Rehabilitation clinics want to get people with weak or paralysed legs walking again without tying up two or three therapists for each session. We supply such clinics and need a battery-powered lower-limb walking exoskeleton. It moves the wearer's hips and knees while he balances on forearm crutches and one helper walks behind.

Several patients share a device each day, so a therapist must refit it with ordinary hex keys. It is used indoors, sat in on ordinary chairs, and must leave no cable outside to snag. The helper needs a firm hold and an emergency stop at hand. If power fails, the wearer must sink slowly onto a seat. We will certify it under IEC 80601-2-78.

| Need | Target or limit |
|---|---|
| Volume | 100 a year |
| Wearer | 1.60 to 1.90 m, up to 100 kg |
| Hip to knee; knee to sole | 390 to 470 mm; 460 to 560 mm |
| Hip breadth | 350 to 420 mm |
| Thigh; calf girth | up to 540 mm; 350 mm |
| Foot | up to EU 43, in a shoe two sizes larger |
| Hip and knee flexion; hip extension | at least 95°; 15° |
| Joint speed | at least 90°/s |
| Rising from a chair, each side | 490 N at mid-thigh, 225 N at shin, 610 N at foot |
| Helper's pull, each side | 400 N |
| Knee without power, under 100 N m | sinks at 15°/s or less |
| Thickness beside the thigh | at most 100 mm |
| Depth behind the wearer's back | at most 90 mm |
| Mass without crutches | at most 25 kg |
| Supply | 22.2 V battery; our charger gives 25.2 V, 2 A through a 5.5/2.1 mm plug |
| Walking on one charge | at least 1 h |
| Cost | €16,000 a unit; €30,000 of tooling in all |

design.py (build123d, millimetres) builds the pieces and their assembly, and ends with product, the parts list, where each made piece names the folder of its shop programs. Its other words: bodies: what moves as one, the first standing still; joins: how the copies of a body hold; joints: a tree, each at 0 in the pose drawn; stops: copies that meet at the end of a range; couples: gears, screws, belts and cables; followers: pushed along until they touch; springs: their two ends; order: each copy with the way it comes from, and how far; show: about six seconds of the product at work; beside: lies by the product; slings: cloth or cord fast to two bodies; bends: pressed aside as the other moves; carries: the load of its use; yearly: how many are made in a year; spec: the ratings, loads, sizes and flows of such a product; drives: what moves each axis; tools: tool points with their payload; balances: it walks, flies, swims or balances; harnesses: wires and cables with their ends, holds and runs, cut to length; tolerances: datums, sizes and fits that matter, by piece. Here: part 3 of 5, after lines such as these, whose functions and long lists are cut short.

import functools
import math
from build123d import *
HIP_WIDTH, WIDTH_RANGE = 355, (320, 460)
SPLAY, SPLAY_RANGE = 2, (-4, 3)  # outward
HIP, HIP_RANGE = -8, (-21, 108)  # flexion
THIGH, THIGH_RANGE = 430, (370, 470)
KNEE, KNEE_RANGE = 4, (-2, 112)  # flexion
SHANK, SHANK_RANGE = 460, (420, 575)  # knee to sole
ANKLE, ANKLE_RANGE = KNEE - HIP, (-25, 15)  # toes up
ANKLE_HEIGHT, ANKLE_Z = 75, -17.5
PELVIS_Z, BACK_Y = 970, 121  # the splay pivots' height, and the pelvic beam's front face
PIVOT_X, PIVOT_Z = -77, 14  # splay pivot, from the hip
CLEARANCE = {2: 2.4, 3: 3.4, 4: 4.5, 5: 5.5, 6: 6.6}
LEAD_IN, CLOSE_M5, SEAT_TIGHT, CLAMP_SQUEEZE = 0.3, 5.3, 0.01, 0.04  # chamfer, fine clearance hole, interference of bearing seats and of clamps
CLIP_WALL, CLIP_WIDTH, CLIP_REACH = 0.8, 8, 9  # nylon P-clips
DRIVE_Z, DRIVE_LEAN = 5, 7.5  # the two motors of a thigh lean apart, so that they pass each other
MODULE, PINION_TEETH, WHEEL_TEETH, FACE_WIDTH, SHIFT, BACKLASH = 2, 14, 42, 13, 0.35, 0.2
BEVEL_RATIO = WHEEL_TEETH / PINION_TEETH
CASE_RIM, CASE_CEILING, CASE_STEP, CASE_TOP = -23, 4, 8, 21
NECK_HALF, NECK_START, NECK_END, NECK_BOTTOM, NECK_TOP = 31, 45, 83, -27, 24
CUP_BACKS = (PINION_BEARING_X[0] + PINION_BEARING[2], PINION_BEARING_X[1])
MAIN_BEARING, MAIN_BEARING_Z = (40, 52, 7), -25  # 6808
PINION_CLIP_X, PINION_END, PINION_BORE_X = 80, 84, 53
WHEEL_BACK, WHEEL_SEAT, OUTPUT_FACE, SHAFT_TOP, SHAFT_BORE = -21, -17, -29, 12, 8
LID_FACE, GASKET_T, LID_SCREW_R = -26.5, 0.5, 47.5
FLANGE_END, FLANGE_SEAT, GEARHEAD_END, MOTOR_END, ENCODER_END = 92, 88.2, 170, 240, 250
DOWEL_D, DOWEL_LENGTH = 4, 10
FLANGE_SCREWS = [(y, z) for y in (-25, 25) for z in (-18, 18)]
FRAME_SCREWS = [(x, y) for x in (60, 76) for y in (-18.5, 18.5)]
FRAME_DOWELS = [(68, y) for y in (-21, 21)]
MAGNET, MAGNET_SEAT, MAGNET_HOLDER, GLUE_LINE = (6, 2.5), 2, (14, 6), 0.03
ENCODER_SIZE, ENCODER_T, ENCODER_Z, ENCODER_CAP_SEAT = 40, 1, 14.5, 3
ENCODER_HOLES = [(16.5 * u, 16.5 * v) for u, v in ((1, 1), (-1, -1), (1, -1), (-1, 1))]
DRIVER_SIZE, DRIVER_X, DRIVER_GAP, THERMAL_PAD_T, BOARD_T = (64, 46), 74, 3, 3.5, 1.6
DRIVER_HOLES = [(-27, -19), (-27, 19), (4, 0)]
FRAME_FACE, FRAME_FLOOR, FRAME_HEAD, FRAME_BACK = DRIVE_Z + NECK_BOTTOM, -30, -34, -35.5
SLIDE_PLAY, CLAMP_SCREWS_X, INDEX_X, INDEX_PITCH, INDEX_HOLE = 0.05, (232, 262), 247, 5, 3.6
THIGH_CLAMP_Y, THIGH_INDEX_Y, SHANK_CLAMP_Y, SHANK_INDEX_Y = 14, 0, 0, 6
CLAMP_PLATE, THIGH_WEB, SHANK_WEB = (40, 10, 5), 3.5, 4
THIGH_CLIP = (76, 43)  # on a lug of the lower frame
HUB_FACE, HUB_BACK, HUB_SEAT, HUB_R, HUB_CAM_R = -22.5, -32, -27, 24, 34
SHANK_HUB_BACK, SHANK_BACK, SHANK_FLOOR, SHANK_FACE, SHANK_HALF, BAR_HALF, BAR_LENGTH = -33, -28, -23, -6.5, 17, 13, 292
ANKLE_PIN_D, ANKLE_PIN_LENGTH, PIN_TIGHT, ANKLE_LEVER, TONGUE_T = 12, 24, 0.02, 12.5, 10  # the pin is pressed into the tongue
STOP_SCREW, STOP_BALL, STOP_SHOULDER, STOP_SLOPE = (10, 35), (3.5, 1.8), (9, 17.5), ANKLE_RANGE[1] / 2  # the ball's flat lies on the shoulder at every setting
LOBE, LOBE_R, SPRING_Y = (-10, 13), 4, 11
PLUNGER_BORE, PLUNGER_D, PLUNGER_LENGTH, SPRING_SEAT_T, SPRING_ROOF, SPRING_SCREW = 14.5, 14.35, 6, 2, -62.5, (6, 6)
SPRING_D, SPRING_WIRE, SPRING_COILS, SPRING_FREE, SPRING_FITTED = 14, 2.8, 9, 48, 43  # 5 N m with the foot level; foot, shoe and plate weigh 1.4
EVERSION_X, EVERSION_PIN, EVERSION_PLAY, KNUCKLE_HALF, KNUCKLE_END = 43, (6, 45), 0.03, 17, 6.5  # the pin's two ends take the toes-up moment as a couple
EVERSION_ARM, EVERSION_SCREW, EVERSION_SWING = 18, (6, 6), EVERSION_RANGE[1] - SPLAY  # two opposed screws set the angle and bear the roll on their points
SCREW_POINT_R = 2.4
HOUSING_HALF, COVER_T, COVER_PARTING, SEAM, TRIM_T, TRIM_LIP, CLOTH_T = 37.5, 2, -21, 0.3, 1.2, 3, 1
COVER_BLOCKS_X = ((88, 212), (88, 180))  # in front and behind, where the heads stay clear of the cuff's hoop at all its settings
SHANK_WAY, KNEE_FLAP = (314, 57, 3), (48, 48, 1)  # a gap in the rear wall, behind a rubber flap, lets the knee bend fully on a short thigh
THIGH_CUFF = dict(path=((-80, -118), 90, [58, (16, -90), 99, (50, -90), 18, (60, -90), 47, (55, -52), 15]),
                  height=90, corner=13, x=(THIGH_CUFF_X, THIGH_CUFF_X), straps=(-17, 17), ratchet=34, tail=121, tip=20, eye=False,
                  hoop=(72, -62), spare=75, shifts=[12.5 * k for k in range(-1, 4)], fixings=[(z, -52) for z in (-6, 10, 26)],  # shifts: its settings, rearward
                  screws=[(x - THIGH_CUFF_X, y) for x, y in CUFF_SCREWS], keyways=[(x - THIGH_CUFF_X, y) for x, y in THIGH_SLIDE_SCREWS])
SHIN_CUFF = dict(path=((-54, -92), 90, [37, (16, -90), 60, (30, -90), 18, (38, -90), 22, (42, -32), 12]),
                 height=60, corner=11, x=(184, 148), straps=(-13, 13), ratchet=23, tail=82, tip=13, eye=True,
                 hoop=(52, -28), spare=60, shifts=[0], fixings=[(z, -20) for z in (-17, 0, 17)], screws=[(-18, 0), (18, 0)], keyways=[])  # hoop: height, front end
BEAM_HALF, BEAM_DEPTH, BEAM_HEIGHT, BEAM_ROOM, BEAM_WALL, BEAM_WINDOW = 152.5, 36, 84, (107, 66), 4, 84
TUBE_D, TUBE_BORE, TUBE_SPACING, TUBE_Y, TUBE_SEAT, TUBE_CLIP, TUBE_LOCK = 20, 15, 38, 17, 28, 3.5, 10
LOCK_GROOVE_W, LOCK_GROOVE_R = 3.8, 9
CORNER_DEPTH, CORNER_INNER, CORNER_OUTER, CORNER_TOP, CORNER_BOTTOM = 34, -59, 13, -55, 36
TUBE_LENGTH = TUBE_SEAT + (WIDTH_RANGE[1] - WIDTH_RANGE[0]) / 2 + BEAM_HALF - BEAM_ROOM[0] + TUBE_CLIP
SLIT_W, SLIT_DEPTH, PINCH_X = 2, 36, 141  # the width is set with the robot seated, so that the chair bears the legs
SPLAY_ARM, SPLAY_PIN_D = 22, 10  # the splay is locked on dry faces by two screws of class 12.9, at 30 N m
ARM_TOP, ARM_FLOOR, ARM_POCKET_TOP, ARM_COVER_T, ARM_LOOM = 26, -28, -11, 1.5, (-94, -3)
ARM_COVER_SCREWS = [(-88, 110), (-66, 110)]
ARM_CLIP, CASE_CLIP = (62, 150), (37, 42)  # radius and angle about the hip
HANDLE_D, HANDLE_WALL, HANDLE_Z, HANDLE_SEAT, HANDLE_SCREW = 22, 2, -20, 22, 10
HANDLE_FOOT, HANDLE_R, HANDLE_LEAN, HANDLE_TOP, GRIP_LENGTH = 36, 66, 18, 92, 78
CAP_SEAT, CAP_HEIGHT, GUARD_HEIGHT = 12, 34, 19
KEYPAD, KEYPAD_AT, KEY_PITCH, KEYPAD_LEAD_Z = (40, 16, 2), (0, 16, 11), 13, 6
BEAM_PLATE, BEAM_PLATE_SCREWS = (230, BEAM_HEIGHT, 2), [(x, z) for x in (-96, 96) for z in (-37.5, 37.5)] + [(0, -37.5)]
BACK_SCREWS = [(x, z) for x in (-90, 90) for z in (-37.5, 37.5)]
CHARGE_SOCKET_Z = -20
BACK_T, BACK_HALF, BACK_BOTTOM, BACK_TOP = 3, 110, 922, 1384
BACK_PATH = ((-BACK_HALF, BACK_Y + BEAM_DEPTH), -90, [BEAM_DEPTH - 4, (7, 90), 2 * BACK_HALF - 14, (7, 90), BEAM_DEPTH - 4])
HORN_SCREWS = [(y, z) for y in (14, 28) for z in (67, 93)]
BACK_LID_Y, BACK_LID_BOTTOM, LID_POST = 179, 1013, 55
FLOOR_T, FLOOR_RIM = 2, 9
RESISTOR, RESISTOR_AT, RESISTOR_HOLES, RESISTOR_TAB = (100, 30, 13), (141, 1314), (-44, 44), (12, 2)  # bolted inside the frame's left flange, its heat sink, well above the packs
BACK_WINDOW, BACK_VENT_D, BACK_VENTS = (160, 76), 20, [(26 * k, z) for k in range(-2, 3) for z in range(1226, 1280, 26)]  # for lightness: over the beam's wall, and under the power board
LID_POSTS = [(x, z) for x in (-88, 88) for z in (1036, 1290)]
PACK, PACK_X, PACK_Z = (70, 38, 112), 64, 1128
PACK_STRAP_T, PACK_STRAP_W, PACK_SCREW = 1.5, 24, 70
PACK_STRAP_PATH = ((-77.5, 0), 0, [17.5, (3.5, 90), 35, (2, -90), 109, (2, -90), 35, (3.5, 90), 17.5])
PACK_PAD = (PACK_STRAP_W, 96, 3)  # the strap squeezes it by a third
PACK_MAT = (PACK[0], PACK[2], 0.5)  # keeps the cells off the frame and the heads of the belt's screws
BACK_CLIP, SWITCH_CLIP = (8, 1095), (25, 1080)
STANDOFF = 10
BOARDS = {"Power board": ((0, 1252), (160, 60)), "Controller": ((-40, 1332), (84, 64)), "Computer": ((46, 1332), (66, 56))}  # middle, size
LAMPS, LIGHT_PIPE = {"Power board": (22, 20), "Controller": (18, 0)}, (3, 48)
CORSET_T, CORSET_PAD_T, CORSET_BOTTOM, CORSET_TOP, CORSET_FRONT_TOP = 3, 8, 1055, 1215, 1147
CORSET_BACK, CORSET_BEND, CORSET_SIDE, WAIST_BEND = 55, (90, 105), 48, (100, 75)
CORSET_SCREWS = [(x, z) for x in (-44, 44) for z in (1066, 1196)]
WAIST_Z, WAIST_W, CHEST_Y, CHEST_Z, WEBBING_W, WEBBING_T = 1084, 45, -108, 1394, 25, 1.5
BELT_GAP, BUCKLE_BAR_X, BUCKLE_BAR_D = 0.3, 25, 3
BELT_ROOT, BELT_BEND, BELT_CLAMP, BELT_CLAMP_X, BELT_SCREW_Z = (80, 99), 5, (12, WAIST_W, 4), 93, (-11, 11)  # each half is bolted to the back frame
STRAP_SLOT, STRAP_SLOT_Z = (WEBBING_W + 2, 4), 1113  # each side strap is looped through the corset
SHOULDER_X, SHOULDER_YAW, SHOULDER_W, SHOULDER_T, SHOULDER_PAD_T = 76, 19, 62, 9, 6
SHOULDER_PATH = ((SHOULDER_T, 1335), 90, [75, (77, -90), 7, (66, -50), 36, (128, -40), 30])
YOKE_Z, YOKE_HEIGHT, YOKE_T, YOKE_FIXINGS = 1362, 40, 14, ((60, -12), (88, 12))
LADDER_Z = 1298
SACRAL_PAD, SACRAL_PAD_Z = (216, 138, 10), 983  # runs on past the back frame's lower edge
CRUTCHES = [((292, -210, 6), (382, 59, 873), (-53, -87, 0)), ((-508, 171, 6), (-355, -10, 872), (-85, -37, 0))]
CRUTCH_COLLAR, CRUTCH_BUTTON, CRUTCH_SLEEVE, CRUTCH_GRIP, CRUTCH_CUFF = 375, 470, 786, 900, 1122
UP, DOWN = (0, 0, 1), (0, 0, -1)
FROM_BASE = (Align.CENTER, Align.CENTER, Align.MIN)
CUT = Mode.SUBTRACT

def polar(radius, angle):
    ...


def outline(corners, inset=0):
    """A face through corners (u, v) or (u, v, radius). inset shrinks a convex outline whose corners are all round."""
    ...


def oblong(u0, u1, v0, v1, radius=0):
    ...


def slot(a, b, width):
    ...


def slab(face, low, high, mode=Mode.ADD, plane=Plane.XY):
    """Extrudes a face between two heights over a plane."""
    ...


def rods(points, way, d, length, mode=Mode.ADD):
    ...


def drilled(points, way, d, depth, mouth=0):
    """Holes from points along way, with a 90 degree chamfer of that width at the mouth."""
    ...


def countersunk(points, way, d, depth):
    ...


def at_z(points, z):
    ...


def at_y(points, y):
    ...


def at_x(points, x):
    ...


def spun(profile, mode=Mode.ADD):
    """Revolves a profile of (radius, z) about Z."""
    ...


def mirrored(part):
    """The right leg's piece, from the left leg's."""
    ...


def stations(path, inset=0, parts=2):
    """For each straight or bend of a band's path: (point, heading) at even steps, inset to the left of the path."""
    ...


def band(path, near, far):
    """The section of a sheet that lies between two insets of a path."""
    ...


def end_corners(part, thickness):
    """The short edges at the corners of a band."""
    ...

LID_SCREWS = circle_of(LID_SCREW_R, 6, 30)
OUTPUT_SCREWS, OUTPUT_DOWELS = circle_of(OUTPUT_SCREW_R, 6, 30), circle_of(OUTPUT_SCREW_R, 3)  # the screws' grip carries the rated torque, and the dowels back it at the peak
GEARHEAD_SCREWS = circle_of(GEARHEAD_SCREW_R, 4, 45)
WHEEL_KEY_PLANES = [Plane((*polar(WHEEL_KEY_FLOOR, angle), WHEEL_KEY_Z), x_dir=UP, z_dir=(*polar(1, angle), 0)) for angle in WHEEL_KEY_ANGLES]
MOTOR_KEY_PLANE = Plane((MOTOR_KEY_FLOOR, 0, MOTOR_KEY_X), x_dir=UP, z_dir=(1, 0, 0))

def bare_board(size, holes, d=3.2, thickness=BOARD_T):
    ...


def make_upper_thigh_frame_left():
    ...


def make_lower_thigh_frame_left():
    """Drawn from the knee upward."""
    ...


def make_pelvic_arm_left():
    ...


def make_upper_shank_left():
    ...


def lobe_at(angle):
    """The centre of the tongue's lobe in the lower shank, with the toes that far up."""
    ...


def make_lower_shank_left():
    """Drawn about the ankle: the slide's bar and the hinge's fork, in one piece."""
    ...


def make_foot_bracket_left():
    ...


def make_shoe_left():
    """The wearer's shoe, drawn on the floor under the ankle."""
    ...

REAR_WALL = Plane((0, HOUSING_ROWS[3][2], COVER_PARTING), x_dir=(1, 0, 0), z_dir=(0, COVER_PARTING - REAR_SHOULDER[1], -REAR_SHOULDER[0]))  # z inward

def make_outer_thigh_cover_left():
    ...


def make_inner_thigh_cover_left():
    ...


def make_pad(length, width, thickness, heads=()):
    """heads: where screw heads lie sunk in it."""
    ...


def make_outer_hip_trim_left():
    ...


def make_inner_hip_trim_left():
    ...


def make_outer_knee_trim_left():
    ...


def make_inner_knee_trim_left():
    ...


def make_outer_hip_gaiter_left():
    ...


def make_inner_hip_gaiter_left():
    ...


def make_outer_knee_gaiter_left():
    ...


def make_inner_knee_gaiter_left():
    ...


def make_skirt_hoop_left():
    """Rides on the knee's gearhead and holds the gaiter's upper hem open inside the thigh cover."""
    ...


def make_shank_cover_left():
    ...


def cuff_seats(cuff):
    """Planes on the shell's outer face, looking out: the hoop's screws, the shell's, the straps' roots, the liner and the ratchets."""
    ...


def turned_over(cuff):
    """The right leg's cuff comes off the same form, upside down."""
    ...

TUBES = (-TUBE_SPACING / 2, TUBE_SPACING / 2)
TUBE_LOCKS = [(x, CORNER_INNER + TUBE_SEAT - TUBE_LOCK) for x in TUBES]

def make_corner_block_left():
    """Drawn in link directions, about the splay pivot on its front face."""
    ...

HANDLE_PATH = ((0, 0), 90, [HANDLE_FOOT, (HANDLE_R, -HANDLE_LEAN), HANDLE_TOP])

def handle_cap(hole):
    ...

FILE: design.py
def make_power_toggle_cap():
    """Two cheeks stand higher than the toggle's lever; the helper's keys sit on its rear."""
    (length, width, _), (_, face, middle), top = KEYPAD, KEYPAD_AT, CAP_HEIGHT + GUARD_HEIGHT
    with BuildPart() as cap:
        add(handle_cap(6.3))
        for low in (8, -11.5):
            slab(outline([(-9, CAP_HEIGHT - 2), (9, CAP_HEIGHT - 2), (9, top, 6), (-9, top, 6)]), low, low + 3.5, plane=Plane.XZ)
        slab(oblong(-width / 2 - 1, width / 2 + 1, middle - length / 2 - 1, middle + length / 2 + 1, 4), -face, -11.5, plane=Plane.XZ)
        drilled([(0, face, KEYPAD_LEAD_Z)], (0, -1, 0), 6, face)
    return cap.part


def make_keypad():
    """Mode, start, and halt, which ends the step and holds the wearer upright under power."""
    with BuildPart() as keypad:
        add(make_pad(*KEYPAD))
        rods([(KEY_PITCH * k, 0, KEYPAD[2]) for k in (-1, 0, 1)], UP, 10, 1)
    return keypad.part


def make_stop_button():
    with BuildPart() as button:
        spun([(0, -24), (7, -24), (7, -10), (8, -10), (8, 0), (11, 0), (11, 4), (7, 4), (7, 9), (15, 9, 1), (15, 19, 6), (0, 19)])
    return button.part


def make_power_toggle():
    with BuildPart() as toggle:
        spun([(0, -2.5), (3, -2.5), (3, 6), (1.2, 6), (1.6, 16, 1), (0, 16)])
        slab(oblong(-6.5, 6.5, -4, 4, 0.5), -16, -2.5)
    return toggle.part


def make_hex_nut(d, flats, height):
    with BuildPart() as nut:
        with BuildSketch():
            RegularPolygon(flats / 2, 6, major_radius=False)
            Circle(d / 2, mode=CUT)
        extrude(amount=height)
    return nut.part


# ================================================================ back unit, drawn where it stands
def board_holes(name):
    width, height = BOARDS[name][1]
    return [(u * (width / 2 - 4), v * (height / 2 - 4)) for u in (-1, 1) for v in (-1, 1)]


STANDOFFS = [(x - u, z + v) for name, ((x, z), _) in BOARDS.items() for u, v in board_holes(name)]
PACK_SCREWS = [(s * PACK_X, PACK_Z + t * PACK_SCREW) for s in (1, -1) for t in (1, -1)]

YOKE_SCREWS = [(s * x, YOKE_Z + z) for s in (1, -1) for x, z in YOKE_FIXINGS]
BACK_CLIP_SCREWS = [(s * (x + reach), z) for s in (1, -1) for (x, z), reach in ((BACK_CLIP, CLIP_REACH), (SWITCH_CLIP, -CLIP_REACH))]
BACK_FRONT = BACK_Y - BACK_T
FLANGE_HOLES = [(BACK_Y + y, PELVIS_Z + z) for y, z in HORN_SCREWS]
RESISTOR_SCREWS = [(RESISTOR_AT[0], RESISTOR_AT[1] + z) for z in RESISTOR_HOLES]
BELT_SCREWS = [(s * BELT_CLAMP_X, WAIST_Z + z) for s in (1, -1) for z in BELT_SCREW_Z]
LIGHT_PIPES = [(BOARDS[name][0][0] - u, BOARDS[name][0][1] + v) for name, (u, v) in LAMPS.items()]


def make_back_frame():
    with BuildPart() as frame:
        slab(band(BACK_PATH, 0, BACK_T), BACK_BOTTOM, BACK_TOP)
        for side in (1, -1):
            for low, high in ((BACK_BOTTOM - 10, BACK_LID_BOTTOM + 6), (BACK_TOP - 16, BACK_TOP + 10)):  # the flanges stop short of both ends
                slab(oblong(side * (BACK_HALF - 10), side * (BACK_HALF + 10), low, high, 2), -BACK_LID_Y, 0, CUT, Plane.XZ)
            countersunk(at_x(FLANGE_HOLES, side * BACK_HALF), (-side, 0, 0), 4, BACK_T)
        countersunk(at_x(RESISTOR_SCREWS, BACK_HALF), (-1, 0, 0), 4, BACK_T)
        countersunk(at_y(BELT_SCREWS, BACK_Y), (0, -1, 0), 4, BACK_T)
        countersunk(at_y(LID_POSTS, BACK_FRONT), (0, 1, 0), 4, BACK_T)
        with BuildSketch(Plane.XZ), Locations((0, PELVIS_Z + 3)):
            RectangleRounded(*BACK_WINDOW, 12)
        extrude(amount=-BACK_Y, mode=CUT)
        for spots, d in (([(x, PELVIS_Z + z) for x, z in BACK_SCREWS], CLEARANCE[5]), (STANDOFFS, 4.2), (CORSET_SCREWS + YOKE_SCREWS, 5.4),
                         (PACK_SCREWS, 4), (BACK_CLIP_SCREWS, 3), (BACK_VENTS, BACK_VENT_D)):
            drilled(at_y(spots, BACK_Y), (0, -1, 0), d, BACK_T)
    return frame.part


def back_body(grow, dimples=True):
    """The back lid's form, that far outside its inner face; it runs on past the lid's rim and lower end."""
    draft = math.tan(math.radians(3))

    def section(y):
        half = BACK_HALF + 3 + grow - (y - BACK_FRONT) * draft
        return oblong(-half, half, BACK_LID_BOTTOM - 30 - half + BACK_HALF, BACK_TOP + 6 + half - BACK_HALF, 20 + half - BACK_HALF).moved(Plane.XZ.offset(-y).location)

    with BuildPart() as body:
        loft([section(BACK_FRONT - 8), section(BACK_LID_Y + grow)], ruled=True)
        fillet(body.faces().sort_by(Axis.Y)[-1].edges(), 8 + grow)
        if dimples:
            with Locations(*[Plane((x, BACK_Y + LID_POST + grow, z), z_dir=(0, 1, 0)).location for x, z in LID_POSTS]):
                Cone(7 - 0.4 * grow, 12 - 0.4 * grow, 5, align=FROM_BASE, mode=CUT)
    return body.part


def back_shell(inside, outside, dimples):
    with BuildPart() as shell:
        add(back_body(outside, dimples))
        add(back_body(inside, dimples), mode=CUT)
        slab(oblong(-150, 150, BACK_FRONT, 200), BACK_LID_BOTTOM + 1, BACK_TOP + 50, Mode.INTERSECT)
        if dimples:
            drilled(at_y(LID_POSTS, BACK_Y + LID_POST), (0, 1, 0), CLEARANCE[4], outside)
        drilled(at_y(LIGHT_PIPES, BACK_LID_Y), (0, 1, 0), LIGHT_PIPE[0] if dimples else 6, outside)
    return shell.part


def make_back_lid():
    return back_shell(0, COVER_T, True)


def make_backpack_cover():
    return back_shell(COVER_T, COVER_T + CLOTH_T, False)


def make_back_floor():
    """Bonded into the lid's lower end, which it closes up to the beam and its horns."""
    low = BACK_LID_BOTTOM + 0.5
    with BuildPart() as room:
        add(back_body(-FLOOR_T, False))
        split(bisect_by=Plane.XY.offset(low + FLOOR_T))
    with BuildPart() as floor:
        add(back_body(-GLUE_LINE, False))
        add(room.part, mode=CUT)
        slab(oblong(-150, 150, BACK_Y + BEAM_DEPTH + 0.5, 200), low, low + FLOOR_RIM, Mode.INTERSECT)
    return floor.part


def make_brake_resistor():
    (length, width, height), (tab, t) = RESISTOR, RESISTOR_TAB
    with BuildPart() as resistor:
        slab(oblong(-length / 2, length / 2, -width / 2, width / 2, 2), 0, t)
        slab(oblong(tab - length / 2, length / 2 - tab, -width / 2, width / 2), t, height)
        drilled([(x, 0, 0) for x in RESISTOR_HOLES], UP, CLEARANCE[4], t)
    return resistor.part


def make_light_pipe():
    radius, length = LIGHT_PIPE[0] / 2, LIGHT_PIPE[1]
    with BuildPart() as pipe:
        spun([(0, -length), (radius - 0.08, -length), (radius - 0.08, 0), (2, 0), (2, 1, 0.5), (0, 1)])
    return pipe.part


def make_lid_post():
    with BuildPart() as post:
        with BuildSketch():
            RegularPolygon(3.5, 6, major_radius=False)
        extrude(amount=LID_POST)
        drilled([(0, 0, 0)], UP, 4, 10)
        drilled([(0, 0, LID_POST)], DOWN, 4, 10)
    return post.part


def make_battery():
    with BuildPart() as pack:
        Box(*PACK)
        fillet(pack.edges(), 5)
    return pack.part


def make_battery_strap():
    with BuildPart() as strap:
        slab(band(PACK_STRAP_PATH, 0, PACK_STRAP_T), -PACK_STRAP_W / 2, PACK_STRAP_W / 2)
        drilled([(s * PACK_SCREW, 0, 0) for s in (1, -1)], (0, 1, 0), CLEARANCE[4], PACK_STRAP_T)
    return strap.part


def make_battery_mat():
    return make_pad(*PACK_MAT)


def make_battery_pad():
    return make_pad(*PACK_PAD)


def make_power_board():
    return bare_board(BOARDS["Power board"][1], board_holes("Power board"))


def make_controller():
    return bare_board(BOARDS["Controller"][1], board_holes("Controller"))


COMPUTER_SOCKET = (22, 0, BOARD_T + 6)


def make_computer():
    with BuildPart() as computer:
        add(bare_board(BOARDS["Computer"][1], board_holes("Computer")))
        slab(oblong(-24, 10, -17, 17), BOARD_T, BOARD_T + 5)
        with Locations((-7, 0, BOARD_T + 5)):  # heat sink
            with GridLocations(4, 0, 9, 1):
                Box(1.5, 34, 7, align=FROM_BASE)
        with Locations((*COMPUTER_SOCKET[:2], BOARD_T)):
            Box(4.5, 10, 6, align=FROM_BASE)
    return computer.part


# ================================================================ corset and harness, drawn where they stand
HALF_WAIST = ((0, BACK_FRONT), 0, [CORSET_BACK, (CORSET_BEND[0], -CORSET_BEND[1]), CORSET_SIDE, (WAIST_BEND[0], -WAIST_BEND[1])])
WAIST_Y = stations(HALF_WAIST)[-1][-1][0].Y
WING_ANGLE = 55
SIDE_MIDDLE, SIDE_HEADING = stations(HALF_WAIST)[2][1]
CORSET_WALL = Plane(SIDE_MIDDLE, x_dir=(*polar(1, SIDE_HEADING + 90), 0), z_dir=(*polar(1, SIDE_HEADING), 0))  # across its left side: x outward, y up


def corset_path(wing=0):
    """Round the wearer's back from the right end to the left, with that angle of the front bends."""
    side = HALF_WAIST[2][1:3] + [(WAIST_BEND[0], -wing)] * bool(wing)
    end, heading = stations((*HALF_WAIST[:2], [CORSET_BACK, *side]))[-1][-1]
    return (-end.X, end.Y), -heading, [*side[::-1], 2 * CORSET_BACK, *side]


def corset_layer(inset, thickness, wing):
    """Its top edge falls from the back to the sides, and a wing's edges run on to the waist belt."""
    def wedge(rows, first, last, beyond):
        sections = [oblong(-16, 4, first + (last - first) * k / (len(rows) - 1), beyond).moved(Plane(p, x_dir=(*polar(1, h + 90), 0), z_dir=(*polar(1, h), 0)).location)
                    for k, (p, h) in enumerate(rows)]
        cutter = Solid.make_loft([s.outer_wire() for s in sections])
        add([cutter, cutter.mirror(Plane.YZ)], mode=CUT)

    rows = stations((*HALF_WAIST[:2], [*HALF_WAIST[2][:3], (WAIST_BEND[0], -WING_ANGLE - 1)]), parts=6)
    with BuildPart() as layer:
        slab(band(corset_path(wing), -inset, -inset - thickness), CORSET_BOTTOM, CORSET_TOP)
        wedge(rows[1], CORSET_TOP + 3, CORSET_FRONT_TOP + 18, CORSET_TOP + 20)
        wedge(rows[2], CORSET_FRONT_TOP + 18, CORSET_FRONT_TOP, CORSET_TOP + 20)
        if wing:
            wedge(rows[3], CORSET_FRONT_TOP - 6, WAIST_Z + WAIST_W / 2, CORSET_TOP + 20)
            wedge(rows[3], CORSET_BOTTOM + 6, WAIST_Z - WAIST_W / 2 + 2, CORSET_BOTTOM - 20)
        else:
            drilled(at_y(BACK_CLIP_SCREWS, BACK_FRONT), (0, -1, 0), 5, thickness)  # room for the tips of the clips' screws
            eye = slab(oblong(-thickness - 1, 1, STRAP_SLOT_Z - STRAP_SLOT[1], STRAP_SLOT_Z), -STRAP_SLOT[0] / 2, STRAP_SLOT[0] / 2, Mode.PRIVATE, CORSET_WALL)
            add([eye, eye.mirror(Plane.YZ)], mode=CUT)
        drilled(at_y(CORSET_SCREWS, BACK_FRONT), (0, -1, 0), 9 if wing else CLEARANCE[4], inset + thickness)
    return layer.part


def make_corset():
    return corset_layer(0, CORSET_T, 0)


def make_corset_pad():
    return corset_layer(CORSET_T, CORSET_PAD_T, WING_ANGLE)


def make_back_pad():
    with BuildPart() as pad:
        with BuildSketch():
            RectangleRounded(160, 126, 14)
        extrude(amount=10)
    return pad.part


def make_sacral_pad():
    return make_pad(*SACRAL_PAD, [(x, PELVIS_Z + z - SACRAL_PAD_Z) for x, z in BACK_SCREWS])


SHOULDER = Plane((SHOULDER_X, BACK_FRONT - YOKE_T, 0), x_dir=(*polar(1, SHOULDER_YAW - 90), 0), z_dir=(*polar(1, SHOULDER_YAW + 180), 0))  # the left strap's plane: x forward, y up
SHOULDER_SCREWS = [(YOKE_Z, w) for w in (-13, 13)]
SHOULDER_END = stations(SHOULDER_PATH, SHOULDER_T)[-1][-1][0]


def make_shoulder_yoke():
    edge = [tuple(SHOULDER.from_local_coords((0, 0, w)))[:2] for w in (-33, 33)]
    side = [(edge[0][0], BACK_FRONT), (*edge[0], 1), (*edge[1], 4), (36, BACK_FRONT - 6, 4)]
    with BuildPart() as yoke:
        slab(outline([(0, BACK_FRONT), *side, (0, BACK_FRONT - 6)]), YOKE_Z - YOKE_HEIGHT / 2, YOKE_Z + YOKE_HEIGHT / 2)
        drilled([SHOULDER.from_local_coords((0, z, w)) for z, w in SHOULDER_SCREWS], -SHOULDER.x_dir, 5, 8)  # heat-set inserts
        drilled(at_y(YOKE_SCREWS[:2], BACK_FRONT), (0, -1, 0), CLEARANCE[4], 6)
        drilled(at_y(YOKE_SCREWS[:2], BACK_FRONT - 6), (0, -1, 0), 9, 2 * YOKE_T)
        mirror(about=Plane.YZ)
    return yoke.part


def shoulder_layer(near, far, width, hole):
    with BuildPart() as layer:
        slab(band(SHOULDER_PATH, near, far), -width / 2, width / 2)
        fillet(end_corners(layer, far - near), 20)
        drilled(at_x(SHOULDER_SCREWS, 0), (1, 0, 0), hole, SHOULDER_T)
    return layer.part


def make_shoulder_strap():
    return shoulder_layer(SHOULDER_PAD_T, SHOULDER_T, SHOULDER_W - 6, CLEARANCE[4])


def make_shoulder_pad():
    return shoulder_layer(0, SHOULDER_PAD_T, SHOULDER_W, 11)


def webbing(spots, width=WEBBING_W):
    """Webbing through spots of (middle of its under face, the way across it, the way its upper face looks)."""
    with BuildPart() as strap:
        loft([oblong(-width / 2, width / 2, 0, WEBBING_T).moved(Plane(at, x_dir=across, z_dir=Vector(across).cross(Vector(face))).location) for at, across, face in spots], ruled=True)
    return strap.part


def on_shoulder(z, out=0, across=0):
    return SHOULDER.from_local_coords((SHOULDER_END.X + out, z, across)), -SHOULDER.z_dir, SHOULDER.x_dir


def make_shoulder_tab_left():
    at, across, face = on_shoulder(SHOULDER_END.Y + 13, WEBBING_T)
    with BuildPart() as tab:
        add(webbing([on_shoulder(SHOULDER_END.Y + 24), on_shoulder(LADDER_Z + 10)]))
        with BuildSketch(Plane(at, x_dir=across, z_dir=face)):  # box stitch
            Rectangle(19, 19)
            Rectangle(17, 17, mode=CUT)
            for angle in (45, -45):
                Rectangle(25, 1, rotation=angle)
        extrude(amount=-0.4, mode=CUT)
    return tab.part


def make_side_strap_left():
    """Its lower end goes through the corset's slot and up inside, and is bar-tacked to itself over the corset's edge."""
    on_corset = lambda z: (SIDE_MIDDLE + Vector(0, 0, z), -CORSET_WALL.z_dir, CORSET_WALL.x_dir)
    edge, inside, t = CORSET_FRONT_TOP + 16, -CORSET_T, WEBBING_T
    top, foot = on_shoulder(LADDER_Z - 22), on_corset(edge + 26)
    twist = [[Vector(a) + (Vector(b) - Vector(a)) * (k / 4) for a, b in zip(top, foot)] for k in range(5)]
    with BuildPart() as strap:
        add(webbing([on_shoulder(LADDER_Z + 2), *twist, on_corset(STRAP_SLOT_Z)]))
        slab(outline([(t, STRAP_SLOT_Z), (t, STRAP_SLOT_Z - t, 1), (inside - t, STRAP_SLOT_Z - t, 1), (inside - t, edge), (-t, edge + 6), (-t, edge + 24), (t / 2, edge + 24),
                      (t / 2, edge + 6), (inside, edge - 1), (inside, STRAP_SLOT_Z)]), -WEBBING_W / 2, WEBBING_W / 2, plane=CORSET_WALL)
    return strap.part


def make_strap_tail_left():
    return webbing([on_shoulder(LADDER_Z + 2, WEBBING_T), on_shoulder(LADDER_Z - 22, WEBBING_T), on_shoulder(LADDER_Z - 130, -8)])


def make_ladder_lock():
    """Webbing runs along X, on z = 0."""
    half = WEBBING_W / 2 + 0.5
    with BuildPart() as lock:
        slab(oblong(-19, 19, -half - 3, half + 3, 4), -2, 6)
        slab(oblong(-20, 20, -half, half), 0, 2 * WEBBING_T, CUT)
        for x in (-14, -3.5, 7):
            slab(oblong(x, x + 7, -half, half), -2, 6, CUT)
    return lock.part


def make_chest_strap_left():
    ahead = lambda x: ((x, CHEST_Y, CHEST_Z), UP, (0, -1, 0))
    at, heading = stations(SHOULDER_PATH, SHOULDER_PAD_T)[5][1]  # sewn in between strap and pad
    up, face = (SHOULDER.x_dir * u + Vector(0, 0, v) for u, v in (polar(-1, heading), polar(1, heading + 90)))
    under = lambda w: (SHOULDER.from_local_coords((at.X, at.Y, w)) - face * (WEBBING_T + 0.3), up, face)
    return webbing([ahead(14), ahead(45), under(SHOULDER_W / 2 + 2), under(0)])


def make_chest_tail():
    return webbing([((x, CHEST_Y - WEBBING_T - out, CHEST_Z + z), (1, 0, 0), (0, -1, 0)) for x, out, z in ((34, 0, 12), (34, 0, -12), (35, 6, -60), (42, 4, -160))])


def waist_path():
    at, heading = stations(HALF_WAIST)[2][0]
    return (at.X, at.Y), heading, [*HALF_WAIST[2][2:], stations(HALF_WAIST)[-1][-1][0].X - BUCKLE_BAR_X]


def belt_path():
    """From the back frame, on a tangent to the corset's bend, and round to the buckle."""
    radius, (start, end) = CORSET_BEND[0], BELT_ROOT
    between = Vector(end - CORSET_BACK, radius - WEBBING_T - BELT_BEND)  # from the centre of the corset's bend to that of the belt's
    span = math.sqrt(between.length ** 2 - (radius - BELT_BEND) ** 2)
    angle = math.degrees(math.atan2(between.X, between.Y) + math.atan2(span, radius - BELT_BEND))
    return (start, BACK_FRONT - WEBBING_T), 0, [end - start, (BELT_BEND, -angle), span, (radius, angle - CORSET_BEND[1]), *waist_path()[2]]


def make_belt_clamp():
    with BuildPart() as clamp:
        add(make_pad(*BELT_CLAMP))
        drilled([(0, z, 0) for z in BELT_SCREW_Z], UP, 4, BELT_CLAMP[2])
    return clamp.part


def make_waist_belt():
    """Laced round the buckle's bar and laid back on itself; with both halves let out, the corset's wings spread and it closes on a waist of 1100."""
    bar = [stations(waist_path(), WEBBING_T + BELT_GAP / 2)[-1][-1][0] - Vector(0, 0, WAIST_W / 2)]
    with BuildPart() as belt:
        for path, near in ((belt_path(), 0), (waist_path(), WEBBING_T + BELT_GAP)):
            slab(band(path, near, near + WEBBING_T), -WAIST_W / 2, WAIST_W / 2)
        drilled([(BELT_CLAMP_X, BACK_FRONT, z) for z in BELT_SCREW_Z], (0, -1, 0), 4.2, WEBBING_T)  # pierced hot
        rods(bar, UP, BUCKLE_BAR_D + 2 * WEBBING_T, WAIST_W)
        drilled(bar, UP, BUCKLE_BAR_D, WAIST_W)
    return belt.part


def make_buckle(width, length, laced=False):
    """A side-release buckle, shut. Webbing runs along X, on z = 0."""
    half, end, mouth = width / 2 + 0.5, length / 2, 2 * WEBBING_T + BELT_GAP if laced else WEBBING_T
    with BuildPart() as buckle:
        slab(oblong(-end, end, -half - 3, half + 3, 4), -2.5, 7.5)
        chamfer(buckle.faces().sort_by(Axis.Z)[-1].edges(), 1.5)
        for side in (1, -1):
            slab(oblong(side * (end - 10), side * end, -half, half), 0, mouth, CUT)
            slab(oblong(side * (end - 8), side * (end - 4), -half, half), 0, 8, CUT)
            slab(slot((-end / 4, side * (half + 3)), (end / 4, side * (half + 3)), 9), 4, 8, CUT)  # the prongs show here
            if laced:
                slab(oblong(side * BUCKLE_BAR_X - 3.5, side * BUCKLE_BAR_X + 3.5, -half, half), -3, 8, CUT)
                rods([(side * BUCKLE_BAR_X, -half, mouth / 2)], (0, 1, 0), BUCKLE_BAR_D, 2 * half)
        slab(oblong(end - 11.5, end - 10.5, -half - 3, half + 3), 5, 8, CUT)
    return buckle.part


# ================================================================ crutch: Z up its shaft from the tip, X along the grip
def make_crutch_tip():
    with BuildPart() as tip:
        spun([(0, 0), (22, 0, 2), (20, 20), (18.5, 22), (13, 62, 3), (9.5, 62), (9.5, 20), (0, 20)])
    return tip.part


def make_crutch_leg():
    with BuildPart() as leg:
        spun([(8.2, 20), (9.5, 20), (9.5, CRUTCH_BUTTON + 40), (8.2, CRUTCH_BUTTON + 40)])
        rods([(0, -14.5, CRUTCH_BUTTON)], (0, 1, 0), 6, 29)  # spring button
    return leg.part


def make_crutch_tube():
    with BuildPart() as tube:
        spun([(9.7, CRUTCH_COLLAR), (11.2, CRUTCH_COLLAR), (11.2, CRUTCH_SLEEVE + 70), (9.7, CRUTCH_SLEEVE + 70)])
        drilled([(0, -15, CRUTCH_BUTTON + 25 * k) for k in range(-2, 7)], (0, 1, 0), 6.2, 30)
    return tube.part


def make_crutch_collar():
    with BuildPart() as collar:
        spun([(9.5, CRUTCH_COLLAR - 9), (14.5, CRUTCH_COLLAR - 9, 2), (14.5, CRUTCH_COLLAR + 11, 2), (11.2, CRUTCH_COLLAR + 11), (11.2, CRUTCH_COLLAR), (9.5, CRUTCH_COLLAR)])
    return collar.part


def make_crutch_head():
    stem = [(CRUTCH_SLEEVE, 0, 28, 28), (CRUTCH_GRIP - 50, 0, 31, 29), (CRUTCH_GRIP - 10, 4, 46, 30), (CRUTCH_GRIP + 18, 0, 44, 28),
            (CRUTCH_GRIP + 50, -16, 26, 24), (CRUTCH_CUFF - 45, -53, 18, 28), (CRUTCH_CUFF + 5, -59, 9, 34)]  # z, x, depth, width
    grip = [(8, 12, 13), (35, 14, 15), (80, 16, 17), (96, 16, 19), (104, 20, 25), (112, 19, 24), (118, 11, 14)]  # along it, half width, half height
    along = Plane((0, 0, CRUTCH_GRIP), x_dir=(0, 1, 0), z_dir=(1, 0, 0.2))
    cuff = ((46, 50), 200, [10, (10, -25), 40, (48, 190), 40, (10, -25), 10])
    with BuildPart() as head:
        slab(band(cuff, 0, -5), CRUTCH_CUFF - 48, CRUTCH_CUFF + 40)
        slab(outline([(-70, CRUTCH_CUFF - 48), (-15, CRUTCH_CUFF - 46, 20), (16, CRUTCH_CUFF - 14, 10), (44, CRUTCH_CUFF - 12, 6), (44, CRUTCH_CUFF + 40, 9), (22, CRUTCH_CUFF + 39, 8),
                      (-5, CRUTCH_CUFF + 18, 20), (-70, CRUTCH_CUFF + 8)]), -60, 60, Mode.INTERSECT, Plane.XZ)
        loft([oblong(x - d / 2, x + d / 2, -w / 2, w / 2, 0.4 * min(d, w)).moved(Pos(0, 0, z)) for z, x, d, w in stem], ruled=True)
        for reach, wide, high in grip:
            with BuildSketch(along.offset(reach)):
                Ellipse(wide, high)
        loft(ruled=True)
        slab(outline([(-18, CRUTCH_GRIP + 4), (-33, CRUTCH_GRIP + 18, 2), (-18, CRUTCH_GRIP + 22)]), -6, 6, plane=Plane.XZ)  # spur
        with BuildSketch(along.offset(grip[-1][0])):  # the seam of the grip's plug, and its ribs
            Ellipse(9.5, 12.5)
            Ellipse(8.7, 11.7, mode=CUT)
            with GridLocations(0, 3, 1, 5):
                Rectangle(11, 1)
        extrude(amount=-0.8, mode=CUT)
        for angle in range(30, 360, 60):  # flutes of the sleeve
            drilled([(*polar(16, angle), CRUTCH_SLEEVE)], UP, 6, CRUTCH_GRIP - 50 - CRUTCH_SLEEVE)
        drilled([(0, 0, CRUTCH_SLEEVE)], UP, 22.4, 70)
    return head.part


# ================================================================ the right leg's mirrored pieces
def make_upper_thigh_frame_right():
    return mirrored(make_upper_thigh_frame_left())


def make_lower_thigh_frame_right():
    return mirrored(make_lower_thigh_frame_left())


def make_pelvic_arm_right():
    return mirrored(make_pelvic_arm_left())


def make_corner_block_right():
    return mirrored(make_corner_block_left())


def make_upper_shank_right():
    return mirrored(make_upper_shank_left())


def make_lower_shank_right():
    return mirrored(make_lower_shank_left())


def make_foot_bracket_right():
    return mirrored(make_foot_bracket_left())


def make_skirt_hoop_right():
    return mirrored(make_skirt_hoop_left())


def make_shank_cover_right():
    return mirrored(make_shank_cover_left())


def make_outer_thigh_cover_right():
    return mirrored(make_outer_thigh_cover_left())


def make_inner_thigh_cover_right():
    return mirrored(make_inner_thigh_cover_left())


def make_outer_hip_trim_right():
    return mirrored(make_outer_hip_trim_left())


def make_inner_hip_trim_right():
    return mirrored(make_inner_hip_trim_left())


def make_outer_knee_trim_right():
    return mirrored(make_outer_knee_trim_left())


def make_inner_knee_trim_right():
    return mirrored(make_inner_knee_trim_left())


def make_outer_hip_gaiter_right():
    return mirrored(make_outer_hip_gaiter_left())


def make_inner_hip_gaiter_right():
    return mirrored(make_inner_hip_gaiter_left())


def make_outer_knee_gaiter_right():
    return mirrored(make_outer_knee_gaiter_left())


def make_inner_knee_gaiter_right():
    return mirrored(make_inner_knee_gaiter_left())


def make_shoe_right():
    return mirrored(make_shoe_left())


def make_side_strap_right():
    return mirrored(make_side_strap_left())


def make_chest_strap_right():
    return mirrored(make_chest_strap_left())


def make_shoulder_tab_right():
    return mirrored(make_shoulder_tab_left())


def make_strap_tail_right():
    return mirrored(make_strap_tail_left())


# ================================================================ frames of the left leg, as it stands
LINK = Plane((0, 0, 0), x_dir=DOWN, z_dir=(1, 0, 0)).location
CORNER = Pos(HIP_WIDTH / 2 + HOUSING_HALF + PIVOT_Z, BACK_Y, PELVIS_Z) * LINK
ARM = CORNER * Rot(0, -SPLAY, 0) * Pos(-PIVOT_X, -BACK_Y, -PIVOT_Z)
UPPER_THIGH = ARM * Rot(0, 0, -HIP)
LOWER_THIGH = UPPER_THIGH * Pos(THIGH, 0, 0) * Rot(0, 0, 180)
UPPER_SHANK = UPPER_THIGH * Pos(THIGH, 0, 0) * Rot(0, 0, KNEE)
LOWER_SHANK = UPPER_SHANK * Pos(SHANK - ANKLE_HEIGHT, 0, ANKLE_Z)
TONGUE = LOWER_SHANK * Rot(0, 0, -ANKLE)
FOOT = TONGUE * Pos(EVERSION_X, 0, 0) * Rot(0, SPLAY, 0)
DRIVES = [link * Pos(0, 0, DRIVE_Z) * Rot(0, 0, -DRIVE_LEAN) for link in (UPPER_THIGH, LOWER_THIGH)]
OUTPUTS = [link * Pos(0, 0, DRIVE_Z) for link in (ARM, UPPER_SHANK)]
PINIONS = [drive * LINK * Rot(0, 0, BEVEL_RATIO * (angle + DRIVE_LEAN) + 180 / PINION_TEETH) for drive, angle in zip(DRIVES, (HIP, KNEE - 180))]
PINION_BEARINGS = [Pos(0, 0, CUP_BACKS[0]) * Rot(180, 0, 0), Pos(0, 0, CUP_BACKS[1])]
ACROSS = Plane.YZ.location  # for pieces that are drawn in a link's cross-section
DRIVER = Plane((DRIVER_X, NECK_HALF + DRIVER_GAP, 0), x_dir=(1, 0, 0), z_dir=(0, 1, 0)).location
ENCODER = Pos(0, 0, ENCODER_Z) * Rot(0, 0, 90)
LOOM_GUIDE = DRIVES[0] * Pos(MOTOR_END - 5, 0, 0) * ACROSS
HANDLE = CORNER * Plane((CORNER_TOP + HANDLE_SEAT, TUBE_Y, HANDLE_Z), x_dir=DOWN, z_dir=(-1, 0, 0)).location
HANDLE_END = HANDLE * Pos(Plane.XZ.from_local_coords(stations(HANDLE_PATH)[-1][-1][0])) * Rot(0, HANDLE_LEAN, 0)
TUBE_ENDS = [CORNER * Pos(x, TUBE_Y, CORNER_INNER + TUBE_SEAT - TUBE_LENGTH) for x in TUBES]
RESISTOR_SEAT = Plane((BACK_HALF - BACK_T, *RESISTOR_AT), x_dir=UP, z_dir=(-1, 0, 0)).location
CLIPS = {"back": Plane((BACK_CLIP[0], BACK_Y, BACK_CLIP[1]), x_dir=(1, 0, 0), z_dir=(0, 1, 0)).location,
         "switch": Plane((SWITCH_CLIP[0], BACK_Y, SWITCH_CLIP[1]), x_dir=(-1, 0, 0), z_dir=(0, 1, 0)).location,
         "arm": ARM * Rot(0, 0, ARM_CLIP[1]) * Pos(ARM_CLIP[0], 0, ARM_TOP) * Rot(0, 0, -90),
         "case": DRIVES[0] * Rot(0, 0, CASE_CLIP[1]) * Pos(CASE_CLIP[0], 0, CASE_TOP) * Rot(0, 0, 90),
         "thigh": LOWER_THIGH * Pos(THIGH_CLIP[0], THIGH_CLIP[1] + CLIP_REACH, FRAME_FACE) * Rot(0, 0, -90)}
PLUNGER_TIP = lobe_at(ANKLE).X - LOBE_R
SPRING_ENDS = (PLUNGER_TIP - PLUNGER_LENGTH, PLUNGER_TIP - PLUNGER_LENGTH - SPRING_FITTED)
STOP_CENTRE = -(STOP_SHOULDER[0] + STOP_BALL[1] + polar(ANKLE_LEVER, STOP_SLOPE)[1]) / polar(1, STOP_SLOPE)[0]
EVERSION_TIPS = [(TONGUE_T / 2 + polar(SCREW_POINT_R - s * EVERSION_ARM, SPLAY)[1]) / polar(1, SPLAY)[0] for s in (1, -1)]  # both points bear on the tongue


def flipped(v):
    return Vector(-v.X, v.Y, v.Z)


def other(place):
    """The same place on the right side, for a piece that is symmetric about its XZ plane, or mirrored about it."""
    plane = Plane(place)
    return Plane(flipped(plane.origin), flipped(plane.x_dir), flipped(plane.z_dir)).location


def both(*places):
    return [*places, *map(other, places)]


def both_flat(*places):
    """Left and right, for a piece that is turned over."""
    return [*places, *[other(p) * Rot(180, 0, 0) for p in places]]


def each(frames, *places):
    return both(*[frame * place for frame in frames for place in places or [Pos()]])


def facing(points, way):
    """Places whose +Z looks that way."""
    return [Plane(p, z_dir=way).location for p in points]


def on_back(points, y):
    return [Plane((x, y, z), x_dir=(-1, 0, 0), z_dir=(0, 1, 0)).location for x, z in points]


def on_webbing(at, across, face):
    return Plane(at, x_dir=Vector(across).cross(Vector(face)), z_dir=face).location


def cuff_places(link, cuff):
    return [both_flat(link * Pos(x, 0, 0) * ACROSS)[side] for side, x in enumerate(cuff["x"])]


CUFFS = [(cuff_places(link, cuff)[side], turned_over(cuff) if side else cuff) for side in (0, 1) for link, cuff in ((UPPER_THIGH, THIGH_CUFF), (UPPER_SHANK, SHIN_CUFF))]


def on_cuffs(kind, lift, cuffs=CUFFS):
    return [place * seat.offset(lift).location for place, cuff in cuffs for seat in cuff_seats(cuff)[kind]]

def in_cuffs(kind, depth, cuffs=CUFFS):
    return [place * Rot(180, 0, 0) for place in on_cuffs(kind, -depth, cuffs)]


CRUTCH_PLACES = [Plane(tip, x_dir=(shaft := Vector(root) - Vector(tip)).cross(Vector(way)).cross(shaft), z_dir=shaft).location for tip, root, way in CRUTCHES]

# ================================================================ where every copy stands; the left side's come first
PLACES = {
    # pelvis
    "Pelvic beam": [Pos(0, BACK_Y, PELVIS_Z)],
    "Beam plate": on_back([(0, PELVIS_Z)], BACK_Y + BEAM_DEPTH),
    "Beam plate screw": on_back([(x, PELVIS_Z + z) for x, z in BEAM_PLATE_SCREWS], BACK_Y + BEAM_DEPTH + BEAM_PLATE[2]),
    "Charge socket": on_back([(0, PELVIS_Z + CHARGE_SOCKET_Z)], BACK_Y + BEAM_DEPTH + BEAM_PLATE[2]),
    "Width screw": both(*on_back([(PINCH_X, PELVIS_Z)], BACK_Y + BEAM_DEPTH)),
    "Slide tube": each(TUBE_ENDS),
    "Tube screw": each([CORNER], *facing(at_y(TUBE_LOCKS, TUBE_Y + LOCK_GROOVE_R + 8), (0, 1, 0))),
    "Tube circlip": each(TUBE_ENDS, Pos(0, 0, TUBE_CLIP - 1.2) * Rot(0, 0, 135)),
    "Loom grommet": both(TUBE_ENDS[0]),
    "Switch grommet": both(TUBE_ENDS[1]),
    "Corner block left": [CORNER],
    "Corner block right": [other(CORNER)],
    "Splay pin": each([CORNER], *facing([(0, -14, 0)], (0, 1, 0))),
    "Splay washer": each([ARM], *facing([(PIVOT_X + s * SPLAY_ARM, BACK_Y + CORNER_DEPTH, PIVOT_Z) for s in (1, -1)], (0, 1, 0))),
    "Splay screw": each([ARM], *facing([(PIVOT_X + s * SPLAY_ARM, BACK_Y + CORNER_DEPTH + 1.6, PIVOT_Z) for s in (1, -1)], (0, 1, 0))),
    "Pelvic arm left": [ARM],
    "Pelvic arm right": [other(ARM)],
    "Arm cover": [p * Rot(0, 0, 180 * k) for k, p in enumerate(both(ARM * Pos(PIVOT_X, 0, ARM_TOP + ARM_COVER_T / 2)))],
    "Arm cover screw": each([ARM], *facing(at_z(ARM_COVER_SCREWS, ARM_TOP + ARM_COVER_T), UP)),
    "Handle": both(HANDLE),
    "Handle washer": each([CORNER], *facing([(CORNER_TOP + HANDLE_SEAT - HANDLE_SCREW, CORNER_DEPTH, HANDLE_Z)], (0, 1, 0))),
    "Handle screw": each([CORNER], *facing([(CORNER_TOP + HANDLE_SEAT - HANDLE_SCREW, CORNER_DEPTH + 1, HANDLE_Z)], (0, 1, 0))),
    "Handle grip": both(HANDLE_END * Pos(0, 0, -CAP_SEAT - GRIP_LENGTH)),
    "Stop button cap": [HANDLE_END],
    "Power toggle cap": [other(HANDLE_END)],
    "Stop button": [HANDLE_END * Pos(0, 0, CAP_HEIGHT)],
    "Stop button nut": [HANDLE_END * Pos(0, 0, CAP_HEIGHT - 6.5)],
    "Power toggle": [other(HANDLE_END) * Pos(0, 0, CAP_HEIGHT)],
    "Power toggle nut": [other(HANDLE_END) * Pos(0, 0, CAP_HEIGHT)],
    "Keypad": [other(HANDLE_END) * Plane(KEYPAD_AT, x_dir=UP, z_dir=(0, 1, 0)).location],
    # back unit
    "Back frame": [Pos()],
    "Back frame screw": facing([(x, BACK_FRONT, PELVIS_Z + z) for x, z in BACK_SCREWS], (0, -1, 0)),
    "Horn screw": both(*facing(at_x(FLANGE_HOLES, BACK_HALF), (1, 0, 0))),
    "Press nut": on_back(CORSET_SCREWS + YOKE_SCREWS, BACK_Y),
    "Standoff": on_back(STANDOFFS, BACK_FRONT),
    "Power board": on_back([BOARDS["Power board"][0]], BACK_FRONT + STANDOFF),
    "Controller": on_back([BOARDS["Controller"][0]], BACK_FRONT + STANDOFF),
    "Computer": on_back([BOARDS["Computer"][0]], BACK_FRONT + STANDOFF),
    "Board screw": on_back(STANDOFFS, BACK_FRONT + STANDOFF + BOARD_T),
    "Battery mat": on_back([(s * PACK_X, PACK_Z) for s in (1, -1)], BACK_Y),
    "Battery": both(Pos(PACK_X, BACK_Y + PACK_MAT[2] + PACK[1] / 2, PACK_Z)),
    "Battery pad": on_back([(s * PACK_X, PACK_Z) for s in (1, -1)], BACK_Y + PACK_MAT[2] + PACK[1]),
    "Battery strap": [Plane((s * PACK_X, BACK_Y, PACK_Z), x_dir=UP, z_dir=(-1, 0, 0)).location for s in (1, -1)],
    "Battery stud": on_back(PACK_SCREWS, BACK_FRONT),
    "Battery nut": on_back(PACK_SCREWS, BACK_Y + PACK_STRAP_T),
    "Lid post": on_back(LID_POSTS, BACK_Y),
    "Lid post screw": facing(at_y(LID_POSTS, BACK_FRONT), (0, -1, 0)),
    "Back lid": [Pos()],
    "Back floor": [Pos()],
    "Brake resistor": [RESISTOR_SEAT],
    "Resistor screw": facing(at_x(RESISTOR_SCREWS, BACK_HALF), (1, 0, 0)),
    "Resistor nut": [RESISTOR_SEAT * Pos(x, 0, RESISTOR_TAB[1]) for x in RESISTOR_HOLES],
    "Back lid screw": on_back(LID_POSTS, BACK_Y + LID_POST + COVER_T),
    "Light pipe": on_back(LIGHT_PIPES, BACK_LID_Y + COVER_T),
    "Backpack cover": [Pos()],
    # corset and harness
    "Corset": [Pos()],
    "Corset pad": [Pos()],
    "Corset screw": facing(at_y(CORSET_SCREWS, BACK_FRONT - CORSET_T), (0, -1, 0)),
    "Back pad": on_back([(0, (CORSET_TOP + YOKE_Z - YOKE_HEIGHT / 2) / 2)], BACK_FRONT - 10),
    "Sacral pad": on_back([(0, SACRAL_PAD_Z)], BACK_FRONT - SACRAL_PAD[2]),
    "Shoulder yoke": [Pos()],
    "Yoke screw": facing(at_y(YOKE_SCREWS, BACK_FRONT - 6), (0, -1, 0)),
    "Yoke insert": each([SHOULDER.location], *facing(at_x(SHOULDER_SCREWS, 0), (1, 0, 0))),
    "Shoulder strap": both_flat(SHOULDER.location),
    "Shoulder pad": both_flat(SHOULDER.location),
    "Shoulder washer": each([SHOULDER.location], *facing(at_x(SHOULDER_SCREWS, SHOULDER_T - SHOULDER_PAD_T), (1, 0, 0))),
    "Shoulder screw": each([SHOULDER.location], *facing(at_x(SHOULDER_SCREWS, SHOULDER_T - SHOULDER_PAD_T + 0.8), (1, 0, 0))),
    "Shoulder tab left": [Pos()],
    "Shoulder tab right": [other(Pos())],
    "Side strap left": [Pos()],
    "Side strap right": [other(Pos())],
    "Strap tail left": [Pos()],
    "Strap tail right": [other(Pos())],
    "Chest strap left": [Pos()],
    "Chest strap right": [other(Pos())],
    "Chest tail": [Pos()],
    "Ladder lock": both(on_webbing(*on_shoulder(LADDER_Z))),
    "Chest buckle": [on_webbing((0, CHEST_Y, CHEST_Z), UP, (0, -1, 0))],
    "Waist belt": both_flat(Pos(0, 0, WAIST_Z)),
    "Belt clamp": on_back([(s * BELT_CLAMP_X, WAIST_Z) for s in (1, -1)], BACK_FRONT - WEBBING_T - BELT_CLAMP[2]),
    "Belt screw": on_back(BELT_SCREWS, BACK_Y),
    "Waist buckle": [on_webbing((0, WAIST_Y, WAIST_Z), UP, (0, -1, 0))],
    # joint drives: left hip, left knee, right hip, right knee
    "Gear case": each(DRIVES),
    "Case lid": each(DRIVES),
    "Lid gasket": each(DRIVES, Pos(0, 0, CASE_RIM - GASKET_T)),
    "Lid screw": each(DRIVES, *facing(at_z(LID_SCREWS, LID_FACE), DOWN)),
    "Bevel pinion": each(PINIONS),
    "Bevel wheel": each(OUTPUTS),
    "Output shaft": each(OUTPUTS),
    "Wheel key": each(OUTPUTS, *[plane.location for plane in WHEEL_KEY_PLANES]),
    "Main bearing inner ring": each(DRIVES, Pos(0, 0, MAIN_BEARING_Z)),
    "Main bearing outer ring": each(DRIVES, Pos(0, 0, MAIN_BEARING_Z)),
    "Tail bearing inner ring": each(DRIVES, Pos(0, 0, CASE_CEILING)),
    "Tail bearing outer ring": each(DRIVES, Pos(0, 0, CASE_CEILING)),
    "Pinion bearing inner ring": each(PINIONS, *PINION_BEARINGS),
    "Pinion bearing outer ring": each(PINIONS, *PINION_BEARINGS),
    "Cup spacer": each(PINIONS, Pos(0, 0, CUP_BACKS[0])),
    "Pinion circlip": each(PINIONS, Pos(0, 0, PINION_CLIP_X)),
    "Motor flange": each(DRIVES),
    "Flange screw": each(DRIVES, *facing(at_x(FLANGE_SCREWS, FLANGE_END), (1, 0, 0))),
    "Gearhead screw": each(DRIVES, *facing(at_x(GEARHEAD_SCREWS, FLANGE_SEAT), (-1, 0, 0))),
    "Gearhead": each(DRIVES),
    "Gearhead shaft": each(PINIONS),
    "Motor": [p * Rot(90 * (k > 1), 0, 0) for k, p in enumerate(each(DRIVES))],
    "Motor encoder": each(DRIVES),
    "Motor key": each(PINIONS, MOTOR_KEY_PLANE.location),
    "Magnet holder": each(OUTPUTS, Pos(0, 0, SHAFT_TOP - MAGNET_HOLDER[1])),
    "Encoder magnet": each(OUTPUTS, Pos(0, 0, SHAFT_TOP - MAGNET_SEAT)),
    "Encoder board": each(DRIVES, ENCODER),
    "Encoder cap": each(DRIVES, ENCODER * Pos(0, 0, ENCODER_T)),
    "Encoder screw": each(DRIVES, *facing(at_z(ENCODER_HOLES[:2], ENCODER_Z + ENCODER_T + ENCODER_CAP_SEAT), UP)),
    "Motor module": each(DRIVES, DRIVER),
    "Thermal pad": each(DRIVES, DRIVER * Pos(0, 0, -DRIVER_GAP)),
    "Module spacer": each(DRIVES, *[DRIVER * Pos(u, v, -DRIVER_GAP) for u, v in DRIVER_HOLES]),
    "Module screw": each(DRIVES, *[DRIVER * Pos(u, v, BOARD_T) for u, v in DRIVER_HOLES]),
    "Frame dowel": each(DRIVES, *facing(at_z(FRAME_DOWELS, NECK_BOTTOM - DOWEL_LENGTH / 2), UP)),
    "Frame screw": each(DRIVES, *facing(at_z(FRAME_SCREWS, FRAME_HEAD - DRIVE_Z), DOWN)),
    "Output dowel": each(OUTPUTS, *facing(at_z(OUTPUT_DOWELS, OUTPUT_FACE - DOWEL_LENGTH / 2), UP)),
    "Output screw": each(OUTPUTS, *facing(at_z(OUTPUT_SCREWS, HUB_SEAT - DRIVE_Z), DOWN)),
    # thighs
    "Upper thigh frame left": [UPPER_THIGH],
    "Upper thigh frame right": [other(UPPER_THIGH)],
    "Lower thigh frame left": [LOWER_THIGH],
    "Lower thigh frame right": [other(LOWER_THIGH)],
    "Clamp plate": both(UPPER_THIGH * Pos(INDEX_X, THIGH_CLAMP_Y, FRAME_FLOOR + THIGH_WEB - CLAMP_SQUEEZE), UPPER_SHANK * Pos(INDEX_X, SHANK_CLAMP_Y, SHANK_FLOOR + SHANK_WEB - CLAMP_SQUEEZE)),
    "Clamp screw": each([UPPER_THIGH * Pos(0, THIGH_CLAMP_Y, FRAME_BACK), UPPER_SHANK * Pos(0, SHANK_CLAMP_Y, SHANK_BACK)], *facing([(x, 0, 0) for x in CLAMP_SCREWS_X], DOWN)),
    "Index screw": each([UPPER_THIGH * Pos(INDEX_X, THIGH_INDEX_Y, FRAME_FLOOR), UPPER_SHANK * Pos(INDEX_X, SHANK_INDEX_Y, SHANK_FLOOR)], *facing([(0, 0, -5.5)], DOWN)),
    "Loom clip": both(CLIPS["back"], CLIPS["arm"], CLIPS["case"]),
    "Thigh clip": both(CLIPS["thigh"]),
    "Switch clip": both(CLIPS["switch"]),
    "Back clip washer": each([CLIPS["back"], CLIPS["switch"]], Pos(CLIP_REACH, 0, 2 * CLIP_WALL)),
    "Back clip screw": each([CLIPS["back"], CLIPS["switch"]], Pos(CLIP_REACH, 0, 2 * CLIP_WALL + 0.5)),
    "Clip screw": each([CLIPS[on] for on in ("arm", "case", "thigh")], Pos(CLIP_REACH, 0, 2 * CLIP_WALL)),
    "Loom guide": both_flat(LOOM_GUIDE),
    "Outer thigh cover left": [UPPER_THIGH],
    "Outer thigh cover right": [other(UPPER_THIGH)],
    "Inner thigh cover left": [UPPER_THIGH],
    "Inner thigh cover right": [other(UPPER_THIGH)],
    "Outer hip trim left": [UPPER_THIGH],
    "Outer hip trim right": [other(UPPER_THIGH)],
    "Outer hip gaiter left": [UPPER_THIGH],
    "Outer hip gaiter right": [other(UPPER_THIGH)],
    "Inner hip trim left": [UPPER_THIGH],
    "Inner hip trim right": [other(UPPER_THIGH)],
    "Inner hip gaiter left": [UPPER_THIGH],
    "Inner hip gaiter right": [other(UPPER_THIGH)],
    "Outer knee trim left": [UPPER_THIGH],
    "Outer knee trim right": [other(UPPER_THIGH)],
    "Outer knee gaiter left": [UPPER_THIGH],
    "Outer knee gaiter right": [other(UPPER_THIGH)],
    "Inner knee trim left": [UPPER_THIGH],
    "Inner knee trim right": [other(UPPER_THIGH)],
    "Inner knee gaiter left": [UPPER_THIGH],
    "Inner knee gaiter right": [other(UPPER_THIGH)],
    "Skirt hoop left": [UPPER_THIGH],
    "Skirt hoop right": [other(UPPER_THIGH)],
    "Front cover block": [p * Rot(0, 0, 180 * (k > 1)) for k, p in enumerate(each([UPPER_THIGH], *[Pos(x, 0, 0) for x in COVER_BLOCKS_X[0]]))],
    "Rear cover block": [p * Rot(0, 0, 180 * (k > 1)) for k, p in enumerate(each([UPPER_THIGH], *[Pos(x, 0, 0) for x in COVER_BLOCKS_X[1]]))],
    "Knee flap": both(UPPER_THIGH * REAR_WALL.location * Pos(SHANK_WAY[0] + 3 + KNEE_FLAP[0] / 2, 13, COVER_T)),
